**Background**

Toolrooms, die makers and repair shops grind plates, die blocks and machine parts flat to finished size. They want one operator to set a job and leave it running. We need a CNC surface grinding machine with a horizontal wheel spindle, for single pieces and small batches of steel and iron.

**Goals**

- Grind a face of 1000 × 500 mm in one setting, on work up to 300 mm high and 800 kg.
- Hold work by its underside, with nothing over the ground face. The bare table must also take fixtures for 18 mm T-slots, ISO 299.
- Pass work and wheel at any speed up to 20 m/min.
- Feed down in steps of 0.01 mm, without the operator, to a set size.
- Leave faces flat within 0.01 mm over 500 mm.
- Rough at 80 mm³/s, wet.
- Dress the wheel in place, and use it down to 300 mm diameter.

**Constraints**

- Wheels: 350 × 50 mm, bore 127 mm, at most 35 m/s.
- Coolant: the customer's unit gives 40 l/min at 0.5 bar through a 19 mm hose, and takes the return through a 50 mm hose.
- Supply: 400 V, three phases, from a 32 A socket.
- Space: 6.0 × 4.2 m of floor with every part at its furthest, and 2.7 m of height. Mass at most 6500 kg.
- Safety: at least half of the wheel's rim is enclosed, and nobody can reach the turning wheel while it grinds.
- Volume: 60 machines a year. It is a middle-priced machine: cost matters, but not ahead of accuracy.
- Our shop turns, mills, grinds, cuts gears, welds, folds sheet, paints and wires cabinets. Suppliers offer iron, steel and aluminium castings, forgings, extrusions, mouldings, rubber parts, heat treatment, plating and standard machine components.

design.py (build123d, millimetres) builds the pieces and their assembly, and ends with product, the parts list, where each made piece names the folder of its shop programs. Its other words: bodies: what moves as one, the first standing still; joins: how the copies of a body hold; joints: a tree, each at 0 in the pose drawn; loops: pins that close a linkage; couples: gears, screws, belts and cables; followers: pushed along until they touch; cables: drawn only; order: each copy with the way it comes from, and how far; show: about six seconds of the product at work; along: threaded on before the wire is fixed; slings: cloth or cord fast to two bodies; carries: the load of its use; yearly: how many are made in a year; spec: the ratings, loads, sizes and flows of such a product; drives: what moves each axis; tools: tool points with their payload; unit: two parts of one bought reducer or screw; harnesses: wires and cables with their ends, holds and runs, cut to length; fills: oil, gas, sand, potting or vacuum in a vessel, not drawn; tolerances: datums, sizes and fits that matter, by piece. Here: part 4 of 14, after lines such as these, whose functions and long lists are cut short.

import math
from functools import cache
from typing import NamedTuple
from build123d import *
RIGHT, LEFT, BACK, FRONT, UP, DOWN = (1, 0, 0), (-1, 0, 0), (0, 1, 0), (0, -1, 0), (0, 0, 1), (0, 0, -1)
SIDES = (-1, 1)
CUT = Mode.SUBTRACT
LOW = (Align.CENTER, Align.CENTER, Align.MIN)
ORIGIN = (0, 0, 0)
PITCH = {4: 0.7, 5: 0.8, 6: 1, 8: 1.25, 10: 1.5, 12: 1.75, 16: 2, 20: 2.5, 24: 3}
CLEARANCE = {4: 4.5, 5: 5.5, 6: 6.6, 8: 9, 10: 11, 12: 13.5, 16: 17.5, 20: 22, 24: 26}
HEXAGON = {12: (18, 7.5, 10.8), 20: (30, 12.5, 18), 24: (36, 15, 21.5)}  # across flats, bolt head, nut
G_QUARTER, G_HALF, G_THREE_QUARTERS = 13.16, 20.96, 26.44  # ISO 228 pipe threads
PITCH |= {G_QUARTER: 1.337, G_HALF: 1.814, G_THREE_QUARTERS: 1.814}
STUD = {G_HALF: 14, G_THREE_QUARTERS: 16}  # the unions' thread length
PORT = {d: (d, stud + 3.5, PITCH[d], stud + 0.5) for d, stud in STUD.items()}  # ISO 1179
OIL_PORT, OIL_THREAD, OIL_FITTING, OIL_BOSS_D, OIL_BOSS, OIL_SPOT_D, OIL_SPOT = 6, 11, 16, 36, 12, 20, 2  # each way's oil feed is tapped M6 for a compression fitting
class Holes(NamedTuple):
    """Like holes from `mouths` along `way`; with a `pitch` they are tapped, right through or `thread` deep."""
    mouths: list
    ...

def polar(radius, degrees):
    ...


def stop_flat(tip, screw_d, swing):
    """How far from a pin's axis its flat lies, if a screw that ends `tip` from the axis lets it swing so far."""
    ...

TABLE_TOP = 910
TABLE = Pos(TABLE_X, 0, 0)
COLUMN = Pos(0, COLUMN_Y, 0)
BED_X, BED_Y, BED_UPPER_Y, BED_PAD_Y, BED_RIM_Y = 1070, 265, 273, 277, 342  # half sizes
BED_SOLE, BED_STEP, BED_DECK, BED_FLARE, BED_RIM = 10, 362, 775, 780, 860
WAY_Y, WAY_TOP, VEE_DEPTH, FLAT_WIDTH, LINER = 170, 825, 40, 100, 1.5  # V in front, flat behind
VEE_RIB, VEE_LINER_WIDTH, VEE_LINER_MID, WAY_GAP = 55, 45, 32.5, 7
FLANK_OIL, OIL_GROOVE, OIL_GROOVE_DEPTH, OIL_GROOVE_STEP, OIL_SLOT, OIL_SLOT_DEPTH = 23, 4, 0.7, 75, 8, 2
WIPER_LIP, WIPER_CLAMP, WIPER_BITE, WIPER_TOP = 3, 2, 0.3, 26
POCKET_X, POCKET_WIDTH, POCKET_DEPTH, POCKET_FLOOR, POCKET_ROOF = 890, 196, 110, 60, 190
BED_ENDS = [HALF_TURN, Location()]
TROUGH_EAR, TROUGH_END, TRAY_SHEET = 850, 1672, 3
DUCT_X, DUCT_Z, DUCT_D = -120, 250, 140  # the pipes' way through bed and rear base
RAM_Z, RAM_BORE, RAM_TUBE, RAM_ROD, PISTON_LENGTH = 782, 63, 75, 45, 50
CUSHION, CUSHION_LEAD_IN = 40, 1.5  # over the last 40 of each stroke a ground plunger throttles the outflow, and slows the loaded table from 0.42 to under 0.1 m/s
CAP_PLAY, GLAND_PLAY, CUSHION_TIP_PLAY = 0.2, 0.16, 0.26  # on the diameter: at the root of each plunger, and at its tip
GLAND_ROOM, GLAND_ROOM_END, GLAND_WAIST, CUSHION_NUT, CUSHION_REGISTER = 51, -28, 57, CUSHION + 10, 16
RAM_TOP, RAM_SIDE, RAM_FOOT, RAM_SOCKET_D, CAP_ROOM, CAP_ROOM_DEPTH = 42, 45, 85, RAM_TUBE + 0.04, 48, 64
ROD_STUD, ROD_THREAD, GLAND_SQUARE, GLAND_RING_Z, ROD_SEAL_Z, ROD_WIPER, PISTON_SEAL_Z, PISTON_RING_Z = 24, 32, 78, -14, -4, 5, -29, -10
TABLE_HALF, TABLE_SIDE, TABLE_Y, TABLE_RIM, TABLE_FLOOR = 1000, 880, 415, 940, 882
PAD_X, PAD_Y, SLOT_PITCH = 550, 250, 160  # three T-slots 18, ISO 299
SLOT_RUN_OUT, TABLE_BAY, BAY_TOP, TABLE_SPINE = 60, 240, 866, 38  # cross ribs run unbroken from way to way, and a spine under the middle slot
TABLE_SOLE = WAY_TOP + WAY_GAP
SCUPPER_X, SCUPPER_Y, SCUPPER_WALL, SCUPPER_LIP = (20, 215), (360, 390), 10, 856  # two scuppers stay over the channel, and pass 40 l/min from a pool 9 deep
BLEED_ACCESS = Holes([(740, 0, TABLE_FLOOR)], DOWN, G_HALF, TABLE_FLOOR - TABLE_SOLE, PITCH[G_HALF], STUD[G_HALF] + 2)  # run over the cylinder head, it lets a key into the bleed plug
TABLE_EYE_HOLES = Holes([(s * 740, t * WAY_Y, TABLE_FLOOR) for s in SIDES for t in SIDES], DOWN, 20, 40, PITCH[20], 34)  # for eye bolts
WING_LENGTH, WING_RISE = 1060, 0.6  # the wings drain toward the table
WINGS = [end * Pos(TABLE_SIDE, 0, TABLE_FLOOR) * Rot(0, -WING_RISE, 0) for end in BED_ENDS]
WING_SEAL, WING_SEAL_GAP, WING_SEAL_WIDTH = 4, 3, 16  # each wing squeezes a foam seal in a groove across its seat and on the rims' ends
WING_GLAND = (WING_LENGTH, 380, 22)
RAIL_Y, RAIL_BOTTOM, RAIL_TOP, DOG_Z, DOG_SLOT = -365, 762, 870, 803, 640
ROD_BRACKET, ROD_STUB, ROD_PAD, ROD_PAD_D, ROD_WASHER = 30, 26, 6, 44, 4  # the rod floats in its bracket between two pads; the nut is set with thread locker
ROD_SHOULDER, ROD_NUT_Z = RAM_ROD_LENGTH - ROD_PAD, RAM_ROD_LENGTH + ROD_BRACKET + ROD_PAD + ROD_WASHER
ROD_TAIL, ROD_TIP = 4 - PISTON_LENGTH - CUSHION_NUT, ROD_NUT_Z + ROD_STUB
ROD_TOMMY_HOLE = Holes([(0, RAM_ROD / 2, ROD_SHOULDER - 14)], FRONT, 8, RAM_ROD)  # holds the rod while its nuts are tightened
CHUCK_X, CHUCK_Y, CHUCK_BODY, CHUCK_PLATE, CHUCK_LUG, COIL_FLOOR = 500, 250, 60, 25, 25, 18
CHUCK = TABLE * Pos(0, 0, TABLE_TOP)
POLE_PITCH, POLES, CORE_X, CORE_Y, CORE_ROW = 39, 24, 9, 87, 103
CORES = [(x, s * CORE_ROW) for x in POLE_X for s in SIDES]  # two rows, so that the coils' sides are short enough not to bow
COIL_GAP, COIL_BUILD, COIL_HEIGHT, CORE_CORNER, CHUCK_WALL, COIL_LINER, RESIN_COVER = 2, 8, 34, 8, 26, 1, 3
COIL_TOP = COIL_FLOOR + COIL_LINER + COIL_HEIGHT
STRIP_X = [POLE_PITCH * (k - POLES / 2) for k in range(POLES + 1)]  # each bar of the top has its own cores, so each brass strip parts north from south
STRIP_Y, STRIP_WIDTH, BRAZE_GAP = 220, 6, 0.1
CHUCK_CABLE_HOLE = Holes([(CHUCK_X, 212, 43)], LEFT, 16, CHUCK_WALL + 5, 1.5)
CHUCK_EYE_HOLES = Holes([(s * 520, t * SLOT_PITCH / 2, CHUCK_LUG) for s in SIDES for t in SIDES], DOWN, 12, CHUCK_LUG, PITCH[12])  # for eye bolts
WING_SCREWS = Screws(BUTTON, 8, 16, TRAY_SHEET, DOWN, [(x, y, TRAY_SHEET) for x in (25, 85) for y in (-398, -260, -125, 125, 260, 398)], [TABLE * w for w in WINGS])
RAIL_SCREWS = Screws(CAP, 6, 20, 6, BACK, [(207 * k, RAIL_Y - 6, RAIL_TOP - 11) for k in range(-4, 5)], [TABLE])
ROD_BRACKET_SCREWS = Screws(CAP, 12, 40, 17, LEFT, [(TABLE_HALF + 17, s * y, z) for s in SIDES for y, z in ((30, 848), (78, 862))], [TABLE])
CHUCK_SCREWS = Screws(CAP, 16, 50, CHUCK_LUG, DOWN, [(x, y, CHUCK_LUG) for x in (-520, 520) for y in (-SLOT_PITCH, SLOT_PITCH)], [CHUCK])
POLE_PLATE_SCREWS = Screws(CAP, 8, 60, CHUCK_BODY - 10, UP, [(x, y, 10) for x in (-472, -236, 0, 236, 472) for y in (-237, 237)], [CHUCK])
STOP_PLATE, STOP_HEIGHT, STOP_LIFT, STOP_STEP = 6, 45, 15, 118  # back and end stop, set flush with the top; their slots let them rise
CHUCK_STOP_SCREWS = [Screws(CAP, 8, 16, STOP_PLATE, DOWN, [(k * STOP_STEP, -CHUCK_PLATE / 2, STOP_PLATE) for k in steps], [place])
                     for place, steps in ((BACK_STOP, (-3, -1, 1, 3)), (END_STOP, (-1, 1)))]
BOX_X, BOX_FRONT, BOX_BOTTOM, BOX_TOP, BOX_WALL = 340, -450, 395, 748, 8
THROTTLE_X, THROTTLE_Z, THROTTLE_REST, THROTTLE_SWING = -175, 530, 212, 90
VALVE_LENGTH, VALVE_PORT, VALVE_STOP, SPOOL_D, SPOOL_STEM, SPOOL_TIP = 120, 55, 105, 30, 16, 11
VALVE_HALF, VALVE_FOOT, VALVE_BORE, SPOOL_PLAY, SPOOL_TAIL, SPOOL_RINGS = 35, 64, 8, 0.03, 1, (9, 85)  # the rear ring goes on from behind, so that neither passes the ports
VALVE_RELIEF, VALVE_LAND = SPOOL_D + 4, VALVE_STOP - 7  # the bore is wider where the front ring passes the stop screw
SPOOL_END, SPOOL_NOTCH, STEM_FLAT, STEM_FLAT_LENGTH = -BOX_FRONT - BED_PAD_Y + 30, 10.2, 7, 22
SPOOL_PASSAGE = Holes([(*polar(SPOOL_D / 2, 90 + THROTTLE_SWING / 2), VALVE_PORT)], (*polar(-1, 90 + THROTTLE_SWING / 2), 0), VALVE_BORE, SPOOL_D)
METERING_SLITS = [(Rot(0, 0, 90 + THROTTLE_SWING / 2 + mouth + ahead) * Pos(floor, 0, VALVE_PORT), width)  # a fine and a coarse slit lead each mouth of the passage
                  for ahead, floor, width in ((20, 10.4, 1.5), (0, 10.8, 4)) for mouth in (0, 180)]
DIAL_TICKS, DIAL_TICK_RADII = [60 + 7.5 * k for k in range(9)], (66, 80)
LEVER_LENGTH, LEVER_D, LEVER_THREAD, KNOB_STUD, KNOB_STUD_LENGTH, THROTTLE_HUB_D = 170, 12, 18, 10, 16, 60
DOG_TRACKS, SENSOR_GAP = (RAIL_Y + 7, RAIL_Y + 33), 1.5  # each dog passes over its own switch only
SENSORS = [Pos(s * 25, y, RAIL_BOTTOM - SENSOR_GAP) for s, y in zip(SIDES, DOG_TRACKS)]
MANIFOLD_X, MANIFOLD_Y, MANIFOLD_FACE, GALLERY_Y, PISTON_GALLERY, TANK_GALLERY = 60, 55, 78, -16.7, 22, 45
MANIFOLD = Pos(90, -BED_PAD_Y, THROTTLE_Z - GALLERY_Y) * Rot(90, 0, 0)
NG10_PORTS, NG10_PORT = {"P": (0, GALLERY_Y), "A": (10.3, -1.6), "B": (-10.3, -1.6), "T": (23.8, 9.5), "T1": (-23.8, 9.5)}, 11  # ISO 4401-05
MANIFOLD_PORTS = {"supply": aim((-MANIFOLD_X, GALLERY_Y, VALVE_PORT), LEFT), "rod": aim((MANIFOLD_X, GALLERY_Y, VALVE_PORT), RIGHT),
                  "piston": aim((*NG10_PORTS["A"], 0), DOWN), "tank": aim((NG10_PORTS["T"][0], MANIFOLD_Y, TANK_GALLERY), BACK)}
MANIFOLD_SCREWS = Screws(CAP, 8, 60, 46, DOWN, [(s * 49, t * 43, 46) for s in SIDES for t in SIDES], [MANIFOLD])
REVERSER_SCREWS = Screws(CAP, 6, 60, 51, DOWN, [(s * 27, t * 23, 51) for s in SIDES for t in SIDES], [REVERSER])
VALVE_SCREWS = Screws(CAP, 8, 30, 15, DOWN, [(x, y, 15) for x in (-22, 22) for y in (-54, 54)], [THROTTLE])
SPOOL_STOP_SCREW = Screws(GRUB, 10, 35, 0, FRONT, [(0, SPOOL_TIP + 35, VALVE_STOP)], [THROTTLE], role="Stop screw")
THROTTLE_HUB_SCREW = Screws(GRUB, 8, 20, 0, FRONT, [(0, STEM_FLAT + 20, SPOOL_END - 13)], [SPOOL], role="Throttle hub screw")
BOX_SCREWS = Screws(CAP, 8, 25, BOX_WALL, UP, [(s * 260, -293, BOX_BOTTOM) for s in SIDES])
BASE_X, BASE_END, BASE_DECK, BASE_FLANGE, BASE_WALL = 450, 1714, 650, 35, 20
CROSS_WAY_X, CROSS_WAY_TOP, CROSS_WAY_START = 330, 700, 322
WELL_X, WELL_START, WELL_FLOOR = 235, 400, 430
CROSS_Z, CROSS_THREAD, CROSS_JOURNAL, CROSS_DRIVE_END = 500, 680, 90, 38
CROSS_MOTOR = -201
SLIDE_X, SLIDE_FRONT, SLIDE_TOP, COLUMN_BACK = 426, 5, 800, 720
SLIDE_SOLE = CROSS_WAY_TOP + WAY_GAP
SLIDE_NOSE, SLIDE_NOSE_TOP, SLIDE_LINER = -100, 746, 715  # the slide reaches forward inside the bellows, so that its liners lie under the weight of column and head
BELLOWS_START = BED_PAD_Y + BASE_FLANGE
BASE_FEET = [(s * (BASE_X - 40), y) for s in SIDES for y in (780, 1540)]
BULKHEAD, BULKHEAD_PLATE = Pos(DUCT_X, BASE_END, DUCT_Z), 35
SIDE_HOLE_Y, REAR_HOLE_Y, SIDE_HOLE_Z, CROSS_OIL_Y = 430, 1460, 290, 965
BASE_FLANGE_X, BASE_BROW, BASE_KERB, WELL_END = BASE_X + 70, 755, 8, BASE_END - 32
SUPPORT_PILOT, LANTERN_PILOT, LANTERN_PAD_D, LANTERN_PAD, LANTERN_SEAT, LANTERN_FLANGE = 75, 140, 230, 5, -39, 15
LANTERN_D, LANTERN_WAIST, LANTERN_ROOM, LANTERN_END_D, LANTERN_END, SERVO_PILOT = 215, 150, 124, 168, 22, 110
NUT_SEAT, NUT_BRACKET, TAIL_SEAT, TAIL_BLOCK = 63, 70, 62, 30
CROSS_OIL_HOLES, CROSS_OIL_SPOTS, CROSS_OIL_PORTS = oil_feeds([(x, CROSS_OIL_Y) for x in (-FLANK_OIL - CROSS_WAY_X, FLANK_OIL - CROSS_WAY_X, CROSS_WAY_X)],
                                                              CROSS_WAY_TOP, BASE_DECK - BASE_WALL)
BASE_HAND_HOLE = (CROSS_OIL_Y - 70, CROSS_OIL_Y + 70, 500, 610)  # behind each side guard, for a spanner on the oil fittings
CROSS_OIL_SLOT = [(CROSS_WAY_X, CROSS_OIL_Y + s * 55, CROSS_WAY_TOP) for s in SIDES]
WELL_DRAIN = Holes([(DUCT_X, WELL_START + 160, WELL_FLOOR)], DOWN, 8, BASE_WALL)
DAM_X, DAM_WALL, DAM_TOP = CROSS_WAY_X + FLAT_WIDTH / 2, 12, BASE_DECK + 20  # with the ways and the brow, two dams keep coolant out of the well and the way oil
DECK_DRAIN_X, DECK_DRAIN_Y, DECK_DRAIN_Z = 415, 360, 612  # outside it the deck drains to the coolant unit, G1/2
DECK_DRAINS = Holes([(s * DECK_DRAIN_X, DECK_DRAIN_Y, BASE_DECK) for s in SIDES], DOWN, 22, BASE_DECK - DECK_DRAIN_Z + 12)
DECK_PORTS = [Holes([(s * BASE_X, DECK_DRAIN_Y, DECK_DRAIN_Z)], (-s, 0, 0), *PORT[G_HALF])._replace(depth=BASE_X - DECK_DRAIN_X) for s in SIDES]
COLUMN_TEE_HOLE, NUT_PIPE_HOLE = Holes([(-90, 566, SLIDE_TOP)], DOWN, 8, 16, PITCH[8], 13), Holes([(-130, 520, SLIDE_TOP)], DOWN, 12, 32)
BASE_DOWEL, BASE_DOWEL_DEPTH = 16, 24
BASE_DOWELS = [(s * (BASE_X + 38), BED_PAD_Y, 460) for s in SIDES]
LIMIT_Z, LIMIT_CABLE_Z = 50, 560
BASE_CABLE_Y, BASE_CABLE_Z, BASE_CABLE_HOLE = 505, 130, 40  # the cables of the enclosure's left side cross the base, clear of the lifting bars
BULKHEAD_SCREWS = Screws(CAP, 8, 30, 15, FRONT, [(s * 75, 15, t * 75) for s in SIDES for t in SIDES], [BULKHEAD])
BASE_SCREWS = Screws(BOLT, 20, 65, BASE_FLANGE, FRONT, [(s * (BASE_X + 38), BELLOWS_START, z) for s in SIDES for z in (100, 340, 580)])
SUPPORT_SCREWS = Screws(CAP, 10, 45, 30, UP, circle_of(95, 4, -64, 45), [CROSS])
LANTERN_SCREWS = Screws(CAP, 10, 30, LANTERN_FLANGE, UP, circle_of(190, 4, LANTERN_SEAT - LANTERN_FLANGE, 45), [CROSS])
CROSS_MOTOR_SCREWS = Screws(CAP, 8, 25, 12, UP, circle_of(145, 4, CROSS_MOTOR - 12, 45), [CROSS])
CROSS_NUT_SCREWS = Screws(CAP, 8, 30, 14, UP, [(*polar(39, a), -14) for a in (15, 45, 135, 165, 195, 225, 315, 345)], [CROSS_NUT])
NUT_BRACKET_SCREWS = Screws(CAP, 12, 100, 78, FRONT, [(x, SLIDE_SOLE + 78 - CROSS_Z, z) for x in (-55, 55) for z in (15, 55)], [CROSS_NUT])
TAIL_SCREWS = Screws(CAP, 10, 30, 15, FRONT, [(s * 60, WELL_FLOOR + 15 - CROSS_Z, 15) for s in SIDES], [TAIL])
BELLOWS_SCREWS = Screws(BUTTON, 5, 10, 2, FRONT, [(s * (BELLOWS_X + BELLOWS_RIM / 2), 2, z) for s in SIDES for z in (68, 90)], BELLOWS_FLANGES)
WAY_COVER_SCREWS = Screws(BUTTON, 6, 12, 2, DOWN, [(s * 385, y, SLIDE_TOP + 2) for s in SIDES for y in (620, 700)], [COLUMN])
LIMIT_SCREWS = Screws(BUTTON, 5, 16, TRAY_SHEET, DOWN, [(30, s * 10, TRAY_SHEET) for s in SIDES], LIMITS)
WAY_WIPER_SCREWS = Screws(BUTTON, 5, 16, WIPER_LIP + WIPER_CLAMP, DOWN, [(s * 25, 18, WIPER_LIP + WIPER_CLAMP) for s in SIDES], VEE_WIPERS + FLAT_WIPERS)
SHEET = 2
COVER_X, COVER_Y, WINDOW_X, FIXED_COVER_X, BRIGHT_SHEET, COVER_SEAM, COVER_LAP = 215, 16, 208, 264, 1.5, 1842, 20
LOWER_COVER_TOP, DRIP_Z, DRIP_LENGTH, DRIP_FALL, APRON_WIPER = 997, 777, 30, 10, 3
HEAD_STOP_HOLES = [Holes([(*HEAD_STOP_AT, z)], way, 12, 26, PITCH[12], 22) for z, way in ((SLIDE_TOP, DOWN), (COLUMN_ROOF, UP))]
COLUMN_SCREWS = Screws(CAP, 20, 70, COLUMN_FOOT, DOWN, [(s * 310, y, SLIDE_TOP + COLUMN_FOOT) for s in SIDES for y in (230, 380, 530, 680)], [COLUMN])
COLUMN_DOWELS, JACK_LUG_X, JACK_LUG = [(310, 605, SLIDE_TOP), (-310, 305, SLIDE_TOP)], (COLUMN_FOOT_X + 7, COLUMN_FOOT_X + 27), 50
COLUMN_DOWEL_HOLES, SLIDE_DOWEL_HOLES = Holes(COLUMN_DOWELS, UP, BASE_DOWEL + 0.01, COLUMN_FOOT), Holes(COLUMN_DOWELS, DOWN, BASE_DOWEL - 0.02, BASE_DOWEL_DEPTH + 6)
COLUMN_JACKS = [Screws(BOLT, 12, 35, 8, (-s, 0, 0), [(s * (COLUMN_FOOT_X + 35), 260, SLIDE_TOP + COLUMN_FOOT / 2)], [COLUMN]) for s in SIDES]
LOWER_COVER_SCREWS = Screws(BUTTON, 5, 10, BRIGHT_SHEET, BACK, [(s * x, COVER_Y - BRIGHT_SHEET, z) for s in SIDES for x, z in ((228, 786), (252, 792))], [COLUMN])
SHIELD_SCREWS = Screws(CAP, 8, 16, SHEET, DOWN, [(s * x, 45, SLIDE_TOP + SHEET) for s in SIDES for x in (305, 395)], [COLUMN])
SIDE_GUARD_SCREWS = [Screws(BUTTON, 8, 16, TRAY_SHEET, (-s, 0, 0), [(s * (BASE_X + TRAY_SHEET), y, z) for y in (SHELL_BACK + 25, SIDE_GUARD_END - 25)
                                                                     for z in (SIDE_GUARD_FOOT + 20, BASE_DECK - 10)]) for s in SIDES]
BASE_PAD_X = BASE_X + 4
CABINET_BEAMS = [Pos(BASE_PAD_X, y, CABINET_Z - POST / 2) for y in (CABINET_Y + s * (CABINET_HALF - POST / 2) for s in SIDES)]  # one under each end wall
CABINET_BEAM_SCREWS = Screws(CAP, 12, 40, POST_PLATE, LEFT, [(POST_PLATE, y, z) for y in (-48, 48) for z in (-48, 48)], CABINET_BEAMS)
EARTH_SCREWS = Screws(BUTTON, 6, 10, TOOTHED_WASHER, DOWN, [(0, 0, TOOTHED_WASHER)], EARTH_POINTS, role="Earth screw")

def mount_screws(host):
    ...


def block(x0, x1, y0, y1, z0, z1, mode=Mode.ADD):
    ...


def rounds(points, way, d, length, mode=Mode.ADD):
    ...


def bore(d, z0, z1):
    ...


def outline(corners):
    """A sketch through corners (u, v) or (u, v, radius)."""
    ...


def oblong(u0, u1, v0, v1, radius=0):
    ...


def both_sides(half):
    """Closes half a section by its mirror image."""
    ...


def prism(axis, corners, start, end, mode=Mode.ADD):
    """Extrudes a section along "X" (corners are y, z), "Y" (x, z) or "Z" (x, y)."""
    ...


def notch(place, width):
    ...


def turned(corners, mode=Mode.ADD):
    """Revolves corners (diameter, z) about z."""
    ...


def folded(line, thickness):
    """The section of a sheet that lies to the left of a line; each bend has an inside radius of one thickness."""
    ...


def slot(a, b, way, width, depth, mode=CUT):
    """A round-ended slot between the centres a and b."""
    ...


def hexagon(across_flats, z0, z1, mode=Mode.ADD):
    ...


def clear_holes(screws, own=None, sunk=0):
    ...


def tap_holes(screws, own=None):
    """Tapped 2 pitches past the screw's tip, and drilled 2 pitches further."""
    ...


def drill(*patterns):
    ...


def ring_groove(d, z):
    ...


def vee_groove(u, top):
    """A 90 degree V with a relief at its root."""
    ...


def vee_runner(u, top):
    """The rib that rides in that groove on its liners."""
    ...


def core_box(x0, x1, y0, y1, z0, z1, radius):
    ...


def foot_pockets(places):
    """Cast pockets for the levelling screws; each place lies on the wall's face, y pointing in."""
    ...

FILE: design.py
def make_piston_rod():
    with BuildPart() as rod:
        turned([(0, ROD_TAIL), (ROD_STUD - 4, ROD_TAIL), (ROD_STUD, ROD_TAIL + 2), (ROD_STUD, 0), (RAM_ROD, 0), (RAM_ROD, ROD_SHOULDER - 5), (RAM_ROD - 3, ROD_SHOULDER),
                (ROD_STUD, ROD_SHOULDER), (ROD_STUD, ROD_TIP - 2), (ROD_STUD - 4, ROD_TIP), (0, ROD_TIP)])
        drill(ROD_TOMMY_HOLE)
    return rod.part


def make_piston():
    d, eye = RAM_BORE - 0.08, ROD_STUD + 0.1
    with BuildPart() as piston:
        turned([(eye, -PISTON_LENGTH), (d - 2, -PISTON_LENGTH), (d, 3 - PISTON_LENGTH), (d, -3), (d - 2, 0), (eye + 2, 0), (eye, -1.5)])
        turned(oblong(RAM_BORE - 10, RAM_BORE, PISTON_SEAL_Z, PISTON_SEAL_Z + 8), CUT)
        bore(ROD_STUD + 3.2, PISTON_RING_Z - 1.5, PISTON_RING_Z + 1.5)  # O-ring 24 x 2
    return piston.part


def plunger(room, play):
    """A cushion's taper, and its lead-in."""
    return [(room - play, 0), (room - CUSHION_TIP_PLAY, CUSHION - CUSHION_LEAD_IN), (room - CUSHION_LEAD_IN, CUSHION)]


SLEEVE_PLUNGER, NUT_PLUNGER = plunger(GLAND_ROOM, GLAND_PLAY), plunger(CAP_ROOM, CAP_PLAY)


def make_cushion_sleeve():
    eye = RAM_ROD - 0.05
    with BuildPart() as sleeve:
        turned([(eye, 0), *SLEEVE_PLUNGER, (eye + 1, CUSHION), (eye, CUSHION - 1.5)])
    return sleeve.part


def cushion_nut_blank():
    register, corners, core = ROD_STUD + 0.03, 42, ROD_STUD - PITCH[ROD_STUD]
    return [(register, 0), *NUT_PLUNGER, (corners, CUSHION), (corners, CUSHION_NUT), (core, CUSHION_NUT), (core, CUSHION_REGISTER), (register, CUSHION_REGISTER)]


def make_cushion_nut():
    """Holds the piston on the rod, set with thread locker, and is the plunger of the cap's cushion; its register centres it on the rod."""
    with BuildPart() as nut:
        turned(cushion_nut_blank())
        bore(CAP_ROOM, CUSHION, CUSHION_NUT)
        hexagon(HEXAGON[ROD_STUD][0], CUSHION, CUSHION_NUT)
        bore(ROD_STUD, 0, CUSHION_NUT)
    return nut.part


def make_rod_bracket():
    with BuildPart() as bracket:
        prism("X", both_sides([(35, RAM_Z - 28, 8), (35, RAM_Z + 28, 12), (100, 836, 8), (100, 878, 4)]), TABLE_HALF, TABLE_HALF + ROD_BRACKET)
        rounds([(TABLE_HALF, 0, RAM_Z)], RIGHT, 25, ROD_BRACKET, CUT)
        clear_holes(ROD_BRACKET_SCREWS, sunk=ROD_BRACKET - ROD_BRACKET_SCREWS.grip)
    return bracket.part


BOX_HOLES = [Holes([(THROTTLE_X, BOX_FRONT, THROTTLE_Z)], BACK, SPOOL_STEM + 4, BOX_WALL), Holes([(p.position.X, p.position.Y, BOX_TOP) for p in SENSORS], DOWN, 12.5, BOX_WALL)]


def box_rim(inset):
    return oblong(inset - BOX_X, BOX_X - inset, BOX_BOTTOM + inset, BOX_TOP - inset, 20 - inset)


def front_box_casting():
    with BuildPart(mode=Mode.PRIVATE) as core:
        prism("Y", box_rim(BOX_WALL), BOX_FRONT + BOX_WALL, -BED_UPPER_Y)
        fillet(core.edges().group_by(Axis.Y)[0], 14 - BOX_WALL)
    with BuildPart() as box:
        prism("Y", box_rim(0), BOX_FRONT, -BED_UPPER_Y)
        fillet(box.edges().group_by(Axis.Y)[0], 14)
        add(core.part, mode=CUT)
    return box.part


def make_front_box():
    with BuildPart() as box:
        add(front_box_casting())
        drill(*BOX_HOLES)
        clear_holes(BOX_SCREWS)
    return box.part


VALVE_HOLES = [*[Holes([(s * VALVE_HALF, 0, VALVE_PORT)], (-s, 0, 0), *PORT[G_HALF]) for s in SIDES],  # ports G1/2
               *[Holes([(s * VALVE_HALF, 0, VALVE_PORT)], (-s, 0, 0), VALVE_BORE, VALVE_HALF - 5) for s in SIDES],
               Holes([(0, VALVE_HALF, VALVE_STOP)], FRONT, SPOOL_STOP_SCREW.d, VALVE_HALF - SPOOL_TIP, PITCH[SPOOL_STOP_SCREW.d])]


def make_throttle_body():
    with BuildPart() as body:
        prism("X", both_sides([(VALVE_FOOT, 0), (VALVE_FOOT, VALVE_SCREWS.grip, 2), (VALVE_HALF, VALVE_SCREWS.grip, 11), (VALVE_HALF, VALVE_LENGTH, 2)]), -VALVE_HALF, VALVE_HALF)
        turned([(0, 0), (SPOOL_D + 3, 0), (SPOOL_D, 1.5), (SPOOL_D, VALVE_LAND - 1.5), (SPOOL_D + 3, VALVE_LAND), (VALVE_RELIEF, VALVE_LAND),
                (VALVE_RELIEF, VALVE_LENGTH), (0, VALVE_LENGTH)], CUT)
        drill(*VALVE_HOLES)
        clear_holes(VALVE_SCREWS)
    return body.part


SPOOL_FLAT = stop_flat(SPOOL_TIP, SPOOL_STOP_SCREW.d, THROTTLE_SWING)


def make_throttle_spool():
    """From 10 to 60 degrees its slits open evenly to 16 mm2, and a quarter turn lays the cross hole in line with the ports; a ring on each side balances the pressure."""
    land, stem = SPOOL_D - SPOOL_PLAY, SPOOL_STEM - SPOOL_PLAY
    with BuildPart() as spool:
        turned([(0, SPOOL_TAIL), (land - 2, SPOOL_TAIL), (land, SPOOL_TAIL + 2), (land, VALVE_LENGTH), (stem, VALVE_LENGTH), (stem, SPOOL_END - 1), (stem - 2, SPOOL_END), (0, SPOOL_END)])
        drill(SPOOL_PASSAGE)
        for slit in METERING_SLITS:
            notch(*slit)
        for z in SPOOL_RINGS:
            ring_groove(SPOOL_D, z)
        block(-20, 20, SPOOL_FLAT, 20, VALVE_STOP - SPOOL_NOTCH / 2, VALVE_STOP + SPOOL_NOTCH / 2, CUT)
        block(-10, 10, STEM_FLAT, 10, SPOOL_END - STEM_FLAT_LENGTH, SPOOL_END, CUT)  # for the hub's screw
    return spool.part


HUB_SCREW_ANGLE = 90 - THROTTLE_SWING / 2 - THROTTLE_REST
HUB_HOLES = [Holes([(THROTTLE_HUB_D / 2, 0, 15)], LEFT, LEVER_D, 26, PITCH[LEVER_D], LEVER_THREAD + 1),
             Holes([(*polar(THROTTLE_HUB_D / 2, HUB_SCREW_ANGLE), 15)], (*polar(-1, HUB_SCREW_ANGLE), 0), THROTTLE_HUB_SCREW.d, 26, PITCH[THROTTLE_HUB_SCREW.d])]


def make_throttle_hub():
    with BuildPart() as hub:
        turned([(SPOOL_STEM, 0), (THROTTLE_HUB_D, 0), (THROTTLE_HUB_D, 26), (THROTTLE_HUB_D - 8, 30), (SPOOL_STEM, 30)])
        drill(*HUB_HOLES)
    return hub.part


def make_lever_rod():
    shoulder = LEVER_LENGTH - KNOB_STUD_LENGTH
    with BuildPart() as rod:
        turned([(0, 0), (LEVER_D - 2, 0), (LEVER_D, 1), (LEVER_D, shoulder), (KNOB_STUD, shoulder), (KNOB_STUD, LEVER_LENGTH - 1), (KNOB_STUD - 2, LEVER_LENGTH), (0, LEVER_LENGTH)])
    return rod.part


def drilling(port, *size):
    mouth = Plane(MANIFOLD_PORTS[port])
    return Holes([mouth.origin], tuple(-mouth.z_dir), *size)


MANIFOLD_HOLES = [*[drilling(port, *PORT[G_HALF]) for port in ("supply", "rod")], *[drilling(port, *PORT[G_THREE_QUARTERS]) for port in ("piston", "tank")],  # ports G1/2 and G3/4
                  *[drilling(port, 12, MANIFOLD_X + 2) for port in ("supply", "rod")], drilling("piston", 16, PISTON_GALLERY + 6), drilling("tank", 16, 48),
                  *[Holes([(*NG10_PORTS[port], MANIFOLD_FACE)], DOWN, NG10_PORT, MANIFOLD_FACE - floor)  # NG10 subplate; B and T1 are blind
                    for port, floor in (("P", VALVE_PORT - 3), ("T", TANK_GALLERY), ("A", PISTON_GALLERY), ("B", MANIFOLD_FACE - 8), ("T1", MANIFOLD_FACE - 8))]]


def make_manifold():
    """The rod side stays on the supply; the valve puts the piston side on the supply or on the tank. Each port has a face to itself."""
    with BuildPart() as manifold:
        block(-MANIFOLD_X, MANIFOLD_X, -MANIFOLD_Y, MANIFOLD_Y, 0, MANIFOLD_FACE)
        drill(*MANIFOLD_HOLES)
        clear_holes(MANIFOLD_SCREWS, sunk=MANIFOLD_FACE - MANIFOLD_SCREWS.grip)
        tap_holes(REVERSER_SCREWS, MANIFOLD)
    return manifold.part


BULKHEAD_PORTS = [Holes([(s * 32, BULKHEAD_PLATE, -25)], FRONT, d, BULKHEAD_PLATE, PITCH[d]) for s, d in zip(SIDES, STUD)]  # ports G1/2 and G3/4, ISO 228


def make_bulkhead():
    """The machine's pipes end on its inside, and the hoses of the hydraulic unit on its outside."""
    with BuildPart() as plate:
        prism("Y", oblong(-90, 90, -90, 90, 10), 0, BULKHEAD_PLATE)
        drill(*BULKHEAD_PORTS)
        clear_holes(BULKHEAD_SCREWS, sunk=BULKHEAD_PLATE - BULKHEAD_SCREWS.grip)
    return plate.part


def make_throttle_dial():
    with BuildPart() as dial:
        turned(oblong(92, 176, 0, 1))
        prism("Z", [(0, 0), polar(140, 50), polar(140, 130)], 0, 1, Mode.INTERSECT)
        with Locations(*[Rot(0, 0, angle) for angle in DIAL_TICKS]):
            block(*DIAL_TICK_RADII, -0.25, 0.25, 0.7, 1, CUT)
    return dial.part


# ======== Table and chuck

T_SLOTS = [[(k * SLOT_PITCH + y, TABLE_TOP + z) for y, z in both_sides([(9, 0), (9, -18), (15.5, -18), (15.5, -30)])] for k in (-1, 0, 1)]  # T-slot 18, ISO 299
RAIL_LIP = RAIL_TOP - 24
WING_SEAL_GROOVE = oblong(-WING_SEAL_GAP, WING_SEAL_WIDTH - WING_SEAL_GAP, -WING_SEAL_GAP, 80)
TABLE_TAPPED = (WING_SCREWS, RAIL_SCREWS, ROD_BRACKET_SCREWS, WAY_WIPER_SCREWS)

@cache
def table_casting():
    with BuildPart() as table:
        prism("X", both_sides([(PAD_Y, TABLE_SOLE), (PAD_Y + 30, BED_RIM + 6, 10), (-RAIL_Y, BED_RIM + 6), (-RAIL_Y, RAIL_TOP + 1), (TABLE_Y - 20, RAIL_TOP + 1), (TABLE_Y, TABLE_FLOOR),
                               (TABLE_Y, TABLE_RIM), (TABLE_Y - 14, TABLE_RIM), (TABLE_Y - 16, TABLE_FLOOR, 8)]), -TABLE_HALF, TABLE_HALF)
        prism("Z", oblong(-PAD_X - SLOT_RUN_OUT, PAD_X + SLOT_RUN_OUT, -PAD_Y, PAD_Y, 20), TABLE_FLOOR - 3, TABLE_FLOOR, CUT)  # the slots run out here
        block(-PAD_X, PAD_X, -PAD_Y, PAD_Y, TABLE_FLOOR - 3, TABLE_TOP)
        prism("X", vee_runner(-WAY_Y, WAY_TOP), -TABLE_HALF, TABLE_HALF)
        block(-TABLE_HALF, TABLE_HALF, WAY_Y - FLAT_WIDTH / 2, WAY_Y + FLAT_WIDTH / 2, WAY_TOP + LINER, TABLE_SOLE)
        block(-TABLE_SIDE, TABLE_SIDE, RAIL_Y, RAIL_Y + 15, RAIL_LIP, RAIL_TOP)
        (near, far), (front, back) = SCUPPER_X, SCUPPER_Y
        prism("Z", oblong(-far - SCUPPER_WALL, far + SCUPPER_WALL, front - SCUPPER_WALL, back + SCUPPER_WALL, 2 * SCUPPER_WALL), SCUPPER_LIP, TABLE_FLOOR - 4)  # the scuppers' drip lip
        for s in SIDES:
            prism("Z", oblong(*sorted((s * near, s * far)), front, back, SCUPPER_WALL), SCUPPER_LIP, TABLE_FLOOR, CUT)
            for k in range(-3, 4):  # bays between the ribs
                add(core_box((k - 0.5) * TABLE_BAY + 10, (k + 0.5) * TABLE_BAY - 10, s * TABLE_SPINE, s * 108, TABLE_SOLE - 10, BAY_TOP, 8), mode=CUT)
        with Locations(*BED_ENDS):  # the wings' seats, milled to their rise, with bosses for the outer screws
            block(TABLE_SIDE, TABLE_HALF, -TABLE_Y, TABLE_Y, TABLE_FLOOR, TABLE_FLOOR + 5)
            for s in SIDES:
                block(TABLE_SIDE + 10, TABLE_HALF, -s * RAIL_Y, s * (TABLE_Y - 5), BED_RIM, TABLE_FLOOR)
        with Locations(*WINGS):
            block(0, 130, -TABLE_Y, TABLE_Y, 0, 80, CUT)
    return table.part


def make_table():
    with BuildPart() as table:
        add(table_casting())
        for t_slot in T_SLOTS:
            prism("X", t_slot, -PAD_X, PAD_X, CUT)
        with Locations(*WINGS):
            prism("Y", WING_SEAL_GROOVE, -TABLE_Y, TABLE_Y, CUT)
        drill(TABLE_EYE_HOLES, BLEED_ACCESS)
        for screws in TABLE_TAPPED:
            tap_holes(screws, TABLE)
    return table.part


def zigzag(width, steps):
    """The corners of an oil groove that wanders across a liner."""
    return [(OIL_GROOVE_STEP * (k - steps / 2), (-1) ** k * (width / 2 - 10), 0) for k in range(steps + 1)]


def oil_groove(corners, way):
    for a, b in zip(corners, corners[1:]):
        slot(a, b, way, OIL_GROOVE, OIL_GROOVE_DEPTH)


def liner(length, width, groove=()):
    """It slides on z = 0 and is bonded on top."""
    with BuildPart() as strip:
        Box(length, width, LINER, align=LOW)
        oil_groove(groove, UP)
    return strip.part


FLAT_LINER_WIDTH = FLAT_WIDTH - 4
TABLE_VEE_GROOVE, TABLE_FLAT_GROOVE = zigzag(VEE_LINER_WIDTH, 12), zigzag(FLAT_LINER_WIDTH, 12)  # they never leave the bed
SLIDE_VEE_GROOVE, SLIDE_FLAT_GROOVE = zigzag(VEE_LINER_WIDTH, 8), zigzag(FLAT_LINER_WIDTH, 8)


def make_table_vee_liner():
    return liner(2 * TABLE_HALF, VEE_LINER_WIDTH, TABLE_VEE_GROOVE)


def make_table_flat_liner():
    return liner(2 * TABLE_HALF, FLAT_LINER_WIDTH, TABLE_FLAT_GROOVE)


def wiper(edge, lift, z0, z1):
    """A plate whose lower edge follows a way, `lift` above it."""
    with BuildPart() as plate:
        prism("Z", both_sides([*[(x, y + lift) for x, y in edge], (edge[-1][0], WIPER_TOP, 3)]), z0, z1)
        clear_holes(WAY_WIPER_SCREWS)
    return plate.part


VEE_EDGE, FLAT_EDGE = [(5, 5 - VEE_DEPTH), (VEE_DEPTH + 2, 2)], [(FLAT_WIDTH / 2, 0)]


def make_vee_wiper():
    return wiper(VEE_EDGE, -WIPER_BITE, 0, WIPER_LIP)


def make_flat_wiper():
    return wiper(FLAT_EDGE, -WIPER_BITE, 0, WIPER_LIP)


def make_vee_wiper_clamp():
    return wiper(VEE_EDGE, 4, WIPER_LIP, WIPER_LIP + WIPER_CLAMP)


def make_flat_wiper_clamp():
    return wiper(FLAT_EDGE, 3, WIPER_LIP, WIPER_LIP + WIPER_CLAMP)


WING_ROOT = TABLE_RIM - TABLE_FLOOR
WING_TIP = round(WING_ROOT - WING_LENGTH * math.tan(math.radians(WING_RISE)))


def make_wing():
    with BuildPart() as wing:
        prism("X", folded([(-TABLE_Y, WING_ROOT), (-TABLE_Y, 0), (TABLE_Y, 0), (TABLE_Y, WING_ROOT)], TRAY_SHEET), 0, WING_LENGTH)
        prism("Y", [(0, WING_ROOT), (WING_LENGTH, WING_ROOT), (WING_LENGTH, WING_TIP)], -TABLE_Y, TABLE_Y, CUT)
        clear_holes(WING_SCREWS)
    return wing.part


def make_wing_seal():
    near, far = -WING_SEAL_GAP, WING_SEAL - WING_SEAL_GAP
    with BuildPart() as seal:
        block(near, near + WING_SEAL_WIDTH, -TABLE_Y, TABLE_Y, near, far)
        for s in SIDES:
            block(near, far, s * (TABLE_Y - WING_SEAL_WIDTH), s * TABLE_Y, near, WING_ROOT)
    return seal.part


def make_left_wing_end():
    inner = TABLE_Y - TRAY_SHEET
    with BuildPart() as end:
        prism("Y", folded([(WING_LENGTH, TRAY_SHEET), (WING_LENGTH, WING_TIP), (WING_LENGTH - 30, WING_TIP)], TRAY_SHEET), -inner, inner)
        chamfer(end.edges().filter_by(Axis.X).group_by(Axis.Z)[0], 2)
    return end.part


def make_right_wing_end():
    with BuildPart() as end:
        add(make_left_wing_end())
        rounds([WING_GLAND], LEFT, 16.5, TRAY_SHEET, CUT)
    return end.part


def make_dog_rail():
    with BuildPart() as rail:
        block(-TABLE_SIDE, TABLE_SIDE, RAIL_Y - SHEET, RAIL_Y, RAIL_BOTTOM, RAIL_TOP)
        slot((-DOG_SLOT, RAIL_Y, DOG_Z), (DOG_SLOT, RAIL_Y, DOG_Z), FRONT, 8.3, SHEET)
        clear_holes(RAIL_SCREWS)
    return rail.part


def make_rail_strip():
    with BuildPart() as strip:
        block(-TABLE_SIDE, TABLE_SIDE, RAIL_Y - RAIL_SCREWS.grip, RAIL_Y - SHEET, RAIL_TOP - 22, RAIL_TOP)
        clear_holes(RAIL_SCREWS)
    return strip.part


DOG_THICKNESS, DOG_TONGUE, DOG_SOLE, DOG_CRANK, DOG_RELIEF, DOG_ARM = 14, 1.5, RAIL_BOTTOM - DOG_Z, DOG_TRACKS[1] - DOG_TRACKS[0], 6, 6
DOG_THREAD = Holes([ORIGIN], BACK, 8, DOG_THICKNESS, PITCH[8])


def make_dog():
    """The steel flag that a proximity switch sees; two tongues keep it level in the rail's slot."""
    with BuildPart() as dog:
        prism("Y", oblong(-25, 25, DOG_SOLE, 14, 2), 0, DOG_THICKNESS)
        for s in SIDES:
            slot((s * 12, 0, 0), (s * 20, 0, 0), FRONT, 8, DOG_TONGUE, Mode.ADD)
        drill(DOG_THREAD)
    return dog.part


def make_cranked_dog():
    """It clears the front switch and reaches over to the rear one."""
    with BuildPart() as dog:
        add(make_dog())
        prism("Y", both_sides([(25, DOG_SOLE, 2), (25, DOG_SOLE + DOG_RELIEF + DOG_ARM)]), DOG_THICKNESS, DOG_THICKNESS + DOG_CRANK)
        block(-25, 25, 0, DOG_CRANK, DOG_SOLE, DOG_SOLE + DOG_RELIEF, CUT)
    return dog.part


CHUCK_CORD, CORD_GROOVE, CORD_DEPTH, CORD_LAND = 2.5, 3, 2, 4  # an O-ring inside the screws keeps the coolant from the coils


def round_room(gap):
    return oblong(CHUCK_WALL - CHUCK_X - gap, CHUCK_X - CHUCK_WALL + gap, CHUCK_WALL - CHUCK_Y - gap, CHUCK_Y - CHUCK_WALL + gap, 12 + gap)


COIL_ROOM, CORD_LINE = round_room(0), round_room(CORD_LAND)
CORD_INSIDE, CORD_OUTSIDE = (round_room(CORD_LAND + s * CORD_GROOVE / 2) for s in SIDES)
CABLE_CORNER = [(CHUCK_X - 70, CORE_ROW + CORE_Y + 13, 3), (CHUCK_X, CORE_ROW + CORE_Y + 13), (CHUCK_X, CHUCK_Y), (CHUCK_X - 70, CHUCK_Y)]  # stays free for cable and earth stud


def round_core(core, gap):
    x, y = core[:2]
    return oblong(x - CORE_X - gap, x + CORE_X + gap, y - CORE_Y - gap, y + CORE_Y + gap, CORE_CORNER + gap)


def make_chuck_body():
    with BuildPart() as body:
        block(-CHUCK_X, CHUCK_X, -CHUCK_Y, CHUCK_Y, 0, CHUCK_BODY)
        block(-CHUCK_X - 40, CHUCK_X + 40, -CHUCK_Y, CHUCK_Y, 0, CHUCK_LUG)
        prism("Z", CORD_OUTSIDE, CHUCK_BODY - CORD_DEPTH, CHUCK_BODY, CUT)
        prism("Z", CORD_INSIDE, CHUCK_BODY - CORD_DEPTH, CHUCK_BODY)
        prism("Z", COIL_ROOM, COIL_FLOOR, CHUCK_BODY, CUT)
        for core in CORES:
            prism("Z", round_core(core, 0), COIL_FLOOR, CHUCK_BODY)
        drill(CHUCK_CABLE_HOLE, CHUCK_EYE_HOLES)
        clear_holes(CHUCK_SCREWS)
        clear_holes(POLE_PLATE_SCREWS, sunk=CHUCK_BODY - POLE_PLATE_SCREWS.grip)
        tap_holes(EARTH_SCREWS, CHUCK)
    return body.part


def make_chuck_ring():
    path = outline(CORD_LINE).wire()
    with BuildPart() as ring:
        with BuildSketch(Plane(path @ 0, z_dir=path % 0)):
            Circle(CHUCK_CORD / 2)
        sweep(path=path)
    return ring.part


def make_chuck_coil():
    """125 turns of wire 1.32, 0.73 ohms warm; all lie in series, and the current turns the other way from pole to pole."""
    with BuildPart() as coil:
        prism("Z", round_core(ORIGIN, COIL_GAP + COIL_BUILD), 0, COIL_HEIGHT)
        prism("Z", round_core(ORIGIN, COIL_GAP), 0, COIL_HEIGHT, CUT)
    return coil.part


def make_coil_liner():
    """Insulates the coils from the body's floor."""
    with BuildPart() as sheet:
        prism("Z", round_room(-0.5), 0, COIL_LINER)
        for corners in (CABLE_CORNER, *[round_core(core, 0.5) for core in CORES]):
            prism("Z", corners, 0, COIL_LINER, CUT)
    return sheet.part


def make_chuck_potting():
    """It fills the gaps to the cores, and covers the coils and their joints."""
    floor, top = COIL_FLOOR + COIL_LINER, COIL_TOP + RESIN_COVER
    with BuildPart() as potting:
        prism("Z", COIL_ROOM, floor, top)
        for corners in (CABLE_CORNER, *[round_core(core, 0) for core in CORES]):
            prism("Z", corners, floor, top, CUT)
        coil = make_chuck_coil()
        with Locations(*[(*core, floor) for core in CORES]):
            add(coil, mode=CUT)
    return potting.part


def make_pole_plate():
    with BuildPart() as plate:
        block(-CHUCK_X, CHUCK_X, -CHUCK_Y, CHUCK_Y, CHUCK_BODY, CHUCK_BODY + CHUCK_PLATE)
        with Locations(*[(x, 0, CHUCK_BODY) for x in STRIP_X]):
            slot((0, -STRIP_Y, 0), (0, STRIP_Y, 0), UP, STRIP_WIDTH + 2 * BRAZE_GAP, CHUCK_PLATE)
        for screws in (POLE_PLATE_SCREWS, *CHUCK_STOP_SCREWS):
            tap_holes(screws, CHUCK)
    return plate.part


def make_pole_strip():
    with BuildPart() as strip:
        slot((0, -STRIP_Y, 0), (0, STRIP_Y, 0), UP, STRIP_WIDTH, CHUCK_PLATE, Mode.ADD)
    return strip.part


def chuck_stop(half, screws):
    with BuildPart() as stop:
        prism("Z", oblong(-half, half, -STOP_HEIGHT, 0, 2), 0, STOP_PLATE)
        with Locations(*screws.seats):
            slot(ORIGIN, (0, -STOP_LIFT, 0), DOWN, CLEARANCE[screws.d], STOP_PLATE)
    return stop.part


def make_chuck_back_stop():
    return chuck_stop(CHUCK_X, CHUCK_STOP_SCREWS[0])


def make_chuck_end_stop():
    return chuck_stop(CHUCK_Y, CHUCK_STOP_SCREWS[1])


# ======== Rear base and cross feed

BASE_HOLES = [Holes([(x, y, BED_SOLE) for x, y in BASE_FEET], UP, 24, POCKET_FLOOR - BED_SOLE, PITCH[24]), WELL_DRAIN, DECK_DRAINS, *DECK_PORTS]
BASE_DOWEL_HOLES = Holes(BASE_DOWELS, BACK, BASE_DOWEL + 0.03, BASE_FLANGE)
BASE_TAPPED = (SUPPORT_SCREWS, LANTERN_SCREWS, TAIL_SCREWS, LIMIT_SCREWS, BELLOWS_SCREWS, BULKHEAD_SCREWS, CABINET_BEAM_SCREWS, mount_screws("Rear base-1"), *SIDE_GUARD_SCREWS)
BEAM_PAD = 68


@cache
def rear_base_casting():
    inner, floor = BASE_X - BASE_WALL, BED_SOLE + BASE_WALL
    with BuildPart() as base:
        prism("Z", both_sides([(BASE_X, BED_PAD_Y), (BASE_X, BASE_END, BASE_WALL)]), BED_SOLE, BASE_DECK + BASE_KERB)
        block(14 - BASE_X, BASE_X - 14, BED_PAD_Y, BASE_END - 14, BASE_DECK, BASE_DECK + BASE_KERB, CUT)  # the kerb leads coolant to the drains
        block(-BASE_FLANGE_X, BASE_FLANGE_X, BED_PAD_Y, BELLOWS_START, BED_SOLE, BASE_DECK)
        block(-BASE_X, BASE_X, BED_PAD_Y, BELLOWS_START, BASE_DECK, BASE_BROW)
        for s in SIDES:
            block(s * (DAM_X - DAM_WALL), s * DAM_X, BELLOWS_START, CROSS_WAY_START, BASE_DECK, DAM_TOP)
            block(s * (CROSS_WAY_X - VEE_RIB - 10), s * (CROSS_WAY_X + VEE_RIB + 10), BED_PAD_Y, BELLOWS_START, CROSS_WAY_TOP - 4, BASE_BROW, CUT)  # the grinding wheel runs out here
        prism("Y", vee_groove(-CROSS_WAY_X, CROSS_WAY_TOP - 4), BED_PAD_Y + 12, BELLOWS_START, CUT)
        room = both_sides([(inner, floor, 12), (inner, BASE_DECK - BASE_WALL, 12), (WELL_X + BASE_WALL, BASE_DECK - BASE_WALL, 12), (WELL_X + BASE_WALL, WELL_FLOOR - BASE_WALL, 30)])
        for front, back in ((BELLOWS_START, 630), (650, 1160), (1180, WELL_END)):
            prism("Y", room, front, back, CUT)
            prism("Z", oblong(-290, 290, front + 40, back - 40, 50), BED_SOLE, floor, CUT)
        rounds(CROSS_OIL_SPOTS.mouths, UP, OIL_BOSS_D, OIL_BOSS)
        prism("Z", oblong(-400, 400, CROSS_OIL_Y - 50, CROSS_OIL_Y + 50, 30), BED_SOLE, floor, CUT)  # the tools reach the oil ports through here
        for s in SIDES:
            prism("X", oblong(*BASE_HAND_HOLE, 30), *sorted((s * inner, s * BASE_X)), CUT)
        for s in SIDES:  # bosses for the drains
            block(s * (DECK_DRAIN_X - 22), s * inner, BELLOWS_START, DECK_DRAIN_Y + 22, DECK_DRAIN_Z - 26, BASE_DECK - BASE_WALL)
        add(core_box(-WELL_X, WELL_X, WELL_START, WELL_END, WELL_FLOOR, CROSS_WAY_TOP, 8), mode=CUT)
        add(core_box(-WELL_X, WELL_X, BED_PAD_Y - 20, WELL_START - BASE_WALL, WELL_FLOOR, BASE_DECK - BASE_WALL, 12), mode=CUT)
        rounds([(DUCT_X, BED_PAD_Y, DUCT_Z)], BACK, DUCT_D, BASE_END, CUT)
        rounds([(-BASE_X, y, SIDE_HOLE_Z) for y in (SIDE_HOLE_Y, REAR_HOLE_Y)], RIGHT, 100, 2 * BASE_X, CUT)  # for lifting bars
        rounds([(WELL_X, REAR_HOLE_Y, LIMIT_CABLE_Z)], RIGHT, BASE_CABLE_HOLE, BASE_X - WELL_X, CUT)
        rounds([(-BASE_X, BASE_CABLE_Y, BASE_CABLE_Z)], RIGHT, BASE_CABLE_HOLE, 2 * BASE_X, CUT)
        block(-CROSS_WAY_X - VEE_RIB, -CROSS_WAY_X + VEE_RIB, CROSS_WAY_START, BASE_END, BASE_DECK, CROSS_WAY_TOP)
        block(CROSS_WAY_X - FLAT_WIDTH / 2, CROSS_WAY_X + FLAT_WIDTH / 2, CROSS_WAY_START, BASE_END, BASE_DECK, CROSS_WAY_TOP)
        foot_pockets([Pos(math.copysign(BASE_X, x), y, 0) * Rot(0, 0, math.copysign(90, x)) for x, y in BASE_FEET])
        with Locations(*CABINET_BEAMS):
            block(BASE_X - BASE_PAD_X, 0, -BEAM_PAD, BEAM_PAD, -BEAM_PAD, BEAM_PAD)
        rounds([(0, BASE_END, CROSS_Z)], BACK, LANTERN_PAD_D, LANTERN_PAD)
    return base.part


def make_rear_base():
    with BuildPart() as base:
        add(rear_base_casting())
        drill(CROSS_OIL_HOLES, CROSS_OIL_SPOTS, CROSS_OIL_PORTS, BASE_DOWEL_HOLES, *BASE_HOLES)
        prism("Y", vee_groove(-CROSS_WAY_X, CROSS_WAY_TOP), CROSS_WAY_START, BASE_END, CUT)
        slot(*CROSS_OIL_SLOT, DOWN, OIL_SLOT, OIL_SLOT_DEPTH)
        rounds([(0, BASE_END, CROSS_Z)], BACK, LANTERN_PILOT, LANTERN_PAD, CUT)
        rounds([(0, BASE_END, CROSS_Z)], FRONT, SUPPORT_PILOT, BASE_END - WELL_END, CUT)  # FK30 mount
        clear_holes(BASE_SCREWS)
        for screws in BASE_TAPPED:
            tap_holes(screws, Location())
    return base.part


def make_limit_bracket():
    with BuildPart() as bracket:
        prism("Y", folded([(0, LIMIT_Z + 16), (0, 0), (42, 0)], TRAY_SHEET), -18, 18)
        rounds([(0, 0, LIMIT_Z)], RIGHT, 12.5, TRAY_SHEET, CUT)  # sensor bracket M12
        clear_holes(LIMIT_SCREWS)
    return bracket.part


SLIDE_TAPPED = (COLUMN_SCREWS, *COLUMN_JACKS, SHIELD_SCREWS, LOWER_COVER_SCREWS, WAY_COVER_SCREWS, BELLOWS_SCREWS, WAY_WIPER_SCREWS)
NUT_BRACKET_SUNK = SLIDE_TOP - SLIDE_SOLE - NUT_BRACKET_SCREWS.grip


@cache
def column_slide_casting():
    with BuildPart() as slide:
        block(-SLIDE_X, SLIDE_X, SLIDE_FRONT, COLUMN_BACK, SLIDE_SOLE, SLIDE_TOP)
        block(-DAM_X, DAM_X, SLIDE_NOSE, SLIDE_FRONT, SLIDE_SOLE, SLIDE_NOSE_TOP)
        prism("Y", vee_runner(-CROSS_WAY_X, CROSS_WAY_TOP), SLIDE_NOSE, COLUMN_BACK)
        block(CROSS_WAY_X - FLAT_WIDTH / 2, CROSS_WAY_X + FLAT_WIDTH / 2, SLIDE_NOSE, COLUMN_BACK, CROSS_WAY_TOP + LINER, SLIDE_SOLE)
        block(-SLIDE_X, SLIDE_X, SLIDE_FRONT, COVER_Y, DRIP_Z - 3, SLIDE_TOP, CUT)  # for the lower cover
        for s, (x, y, z) in zip(SIDES, (screw.seats[0] for screw in COLUMN_JACKS)):  # lugs for the jack screws
            block(s * JACK_LUG_X[0], s * JACK_LUG_X[1], y - JACK_LUG / 2, y + JACK_LUG / 2, SLIDE_TOP, z + 16)
        for s in SIDES:  # cored from below
            for x, front, back in ((12, 50, 290), (12, 314, 554), (100, 578, 690)):
                add(core_box(s * x, s * 260, front, back, SLIDE_SOLE - 15, SLIDE_TOP - 32, 12), mode=CUT)
    return slide.part


def make_column_slide():
    """Eye bolts in the column's screw holes lift it."""
    with BuildPart() as slide:
        add(column_slide_casting())
        drill(HEAD_STOP_HOLES[0], COLUMN_TEE_HOLE, NUT_PIPE_HOLE, SLIDE_DOWEL_HOLES)
        clear_holes(NUT_BRACKET_SCREWS, COLUMN, sunk=NUT_BRACKET_SUNK)
        for screws in SLIDE_TAPPED:
            tap_holes(screws, COLUMN)
    return slide.part


def make_slide_vee_liner():
    return liner(SLIDE_LINER, VEE_LINER_WIDTH, SLIDE_VEE_GROOVE)


def make_slide_flat_liner():
    return liner(SLIDE_LINER, FLAT_LINER_WIDTH, SLIDE_FLAT_GROOVE)


def make_nut_bracket():
    with BuildPart() as bracket:
        prism("Z", both_sides([(52, -48, 15), (52, 60, 30), (75, 150, 30), (75, SLIDE_SOLE - CROSS_Z)]), 0, NUT_BRACKET)
        bore(NUT_SEAT, 0, NUT_BRACKET)  # nut housing 40
        tap_holes(CROSS_NUT_SCREWS)
        tap_holes(NUT_BRACKET_SCREWS)
    return bracket.part


def make_tail_block():
    sole = WELL_FLOOR - CROSS_Z
    with BuildPart() as housing:
        prism("Z", both_sides([(75, sole), (75, sole + TAIL_SCREWS.grip), (44, sole + TAIL_SCREWS.grip, 6), (44, 44, 15)]), 0, TAIL_BLOCK)
        turned([(0, 0), (TAIL_SEAT + 2, 0), (TAIL_SEAT, 1), (TAIL_SEAT, TAIL_BLOCK), (0, TAIL_BLOCK)], CUT)  # bearing 6206 floats here
        clear_holes(TAIL_SCREWS)
    return housing.part


LANTERN_BACK = LANTERN_SEAT - LANTERN_FLANGE
LANTERN_SKIN = [(LANTERN_END_D, LANTERN_BACK - 4), (LANTERN_WAIST, LANTERN_BACK - 5, 5), (LANTERN_WAIST, CROSS_MOTOR + LANTERN_END + 1, 5), (LANTERN_END_D, CROSS_MOTOR + LANTERN_END)]
LANTERN_THROAT = [(SERVO_PILOT, CROSS_MOTOR + LANTERN_END), (LANTERN_ROOM, CROSS_MOTOR + LANTERN_END + 8)]

def make_motor_lantern():
    pilot = LANTERN_PILOT - 0.04
    with BuildPart() as lantern:
        turned([(LANTERN_ROOM, LANTERN_SEAT + 4), (pilot - 2, LANTERN_SEAT + 4), (pilot, LANTERN_SEAT + 3), (pilot, LANTERN_SEAT), (LANTERN_D, LANTERN_SEAT), (LANTERN_D, LANTERN_BACK),
                (LANTERN_END_D, LANTERN_BACK), *LANTERN_SKIN, (LANTERN_END_D, CROSS_MOTOR), (SERVO_PILOT, CROSS_MOTOR), *LANTERN_THROAT])  # servo 130 input
        clear_holes(LANTERN_SCREWS)
        tap_holes(CROSS_MOTOR_SCREWS)
    return lantern.part
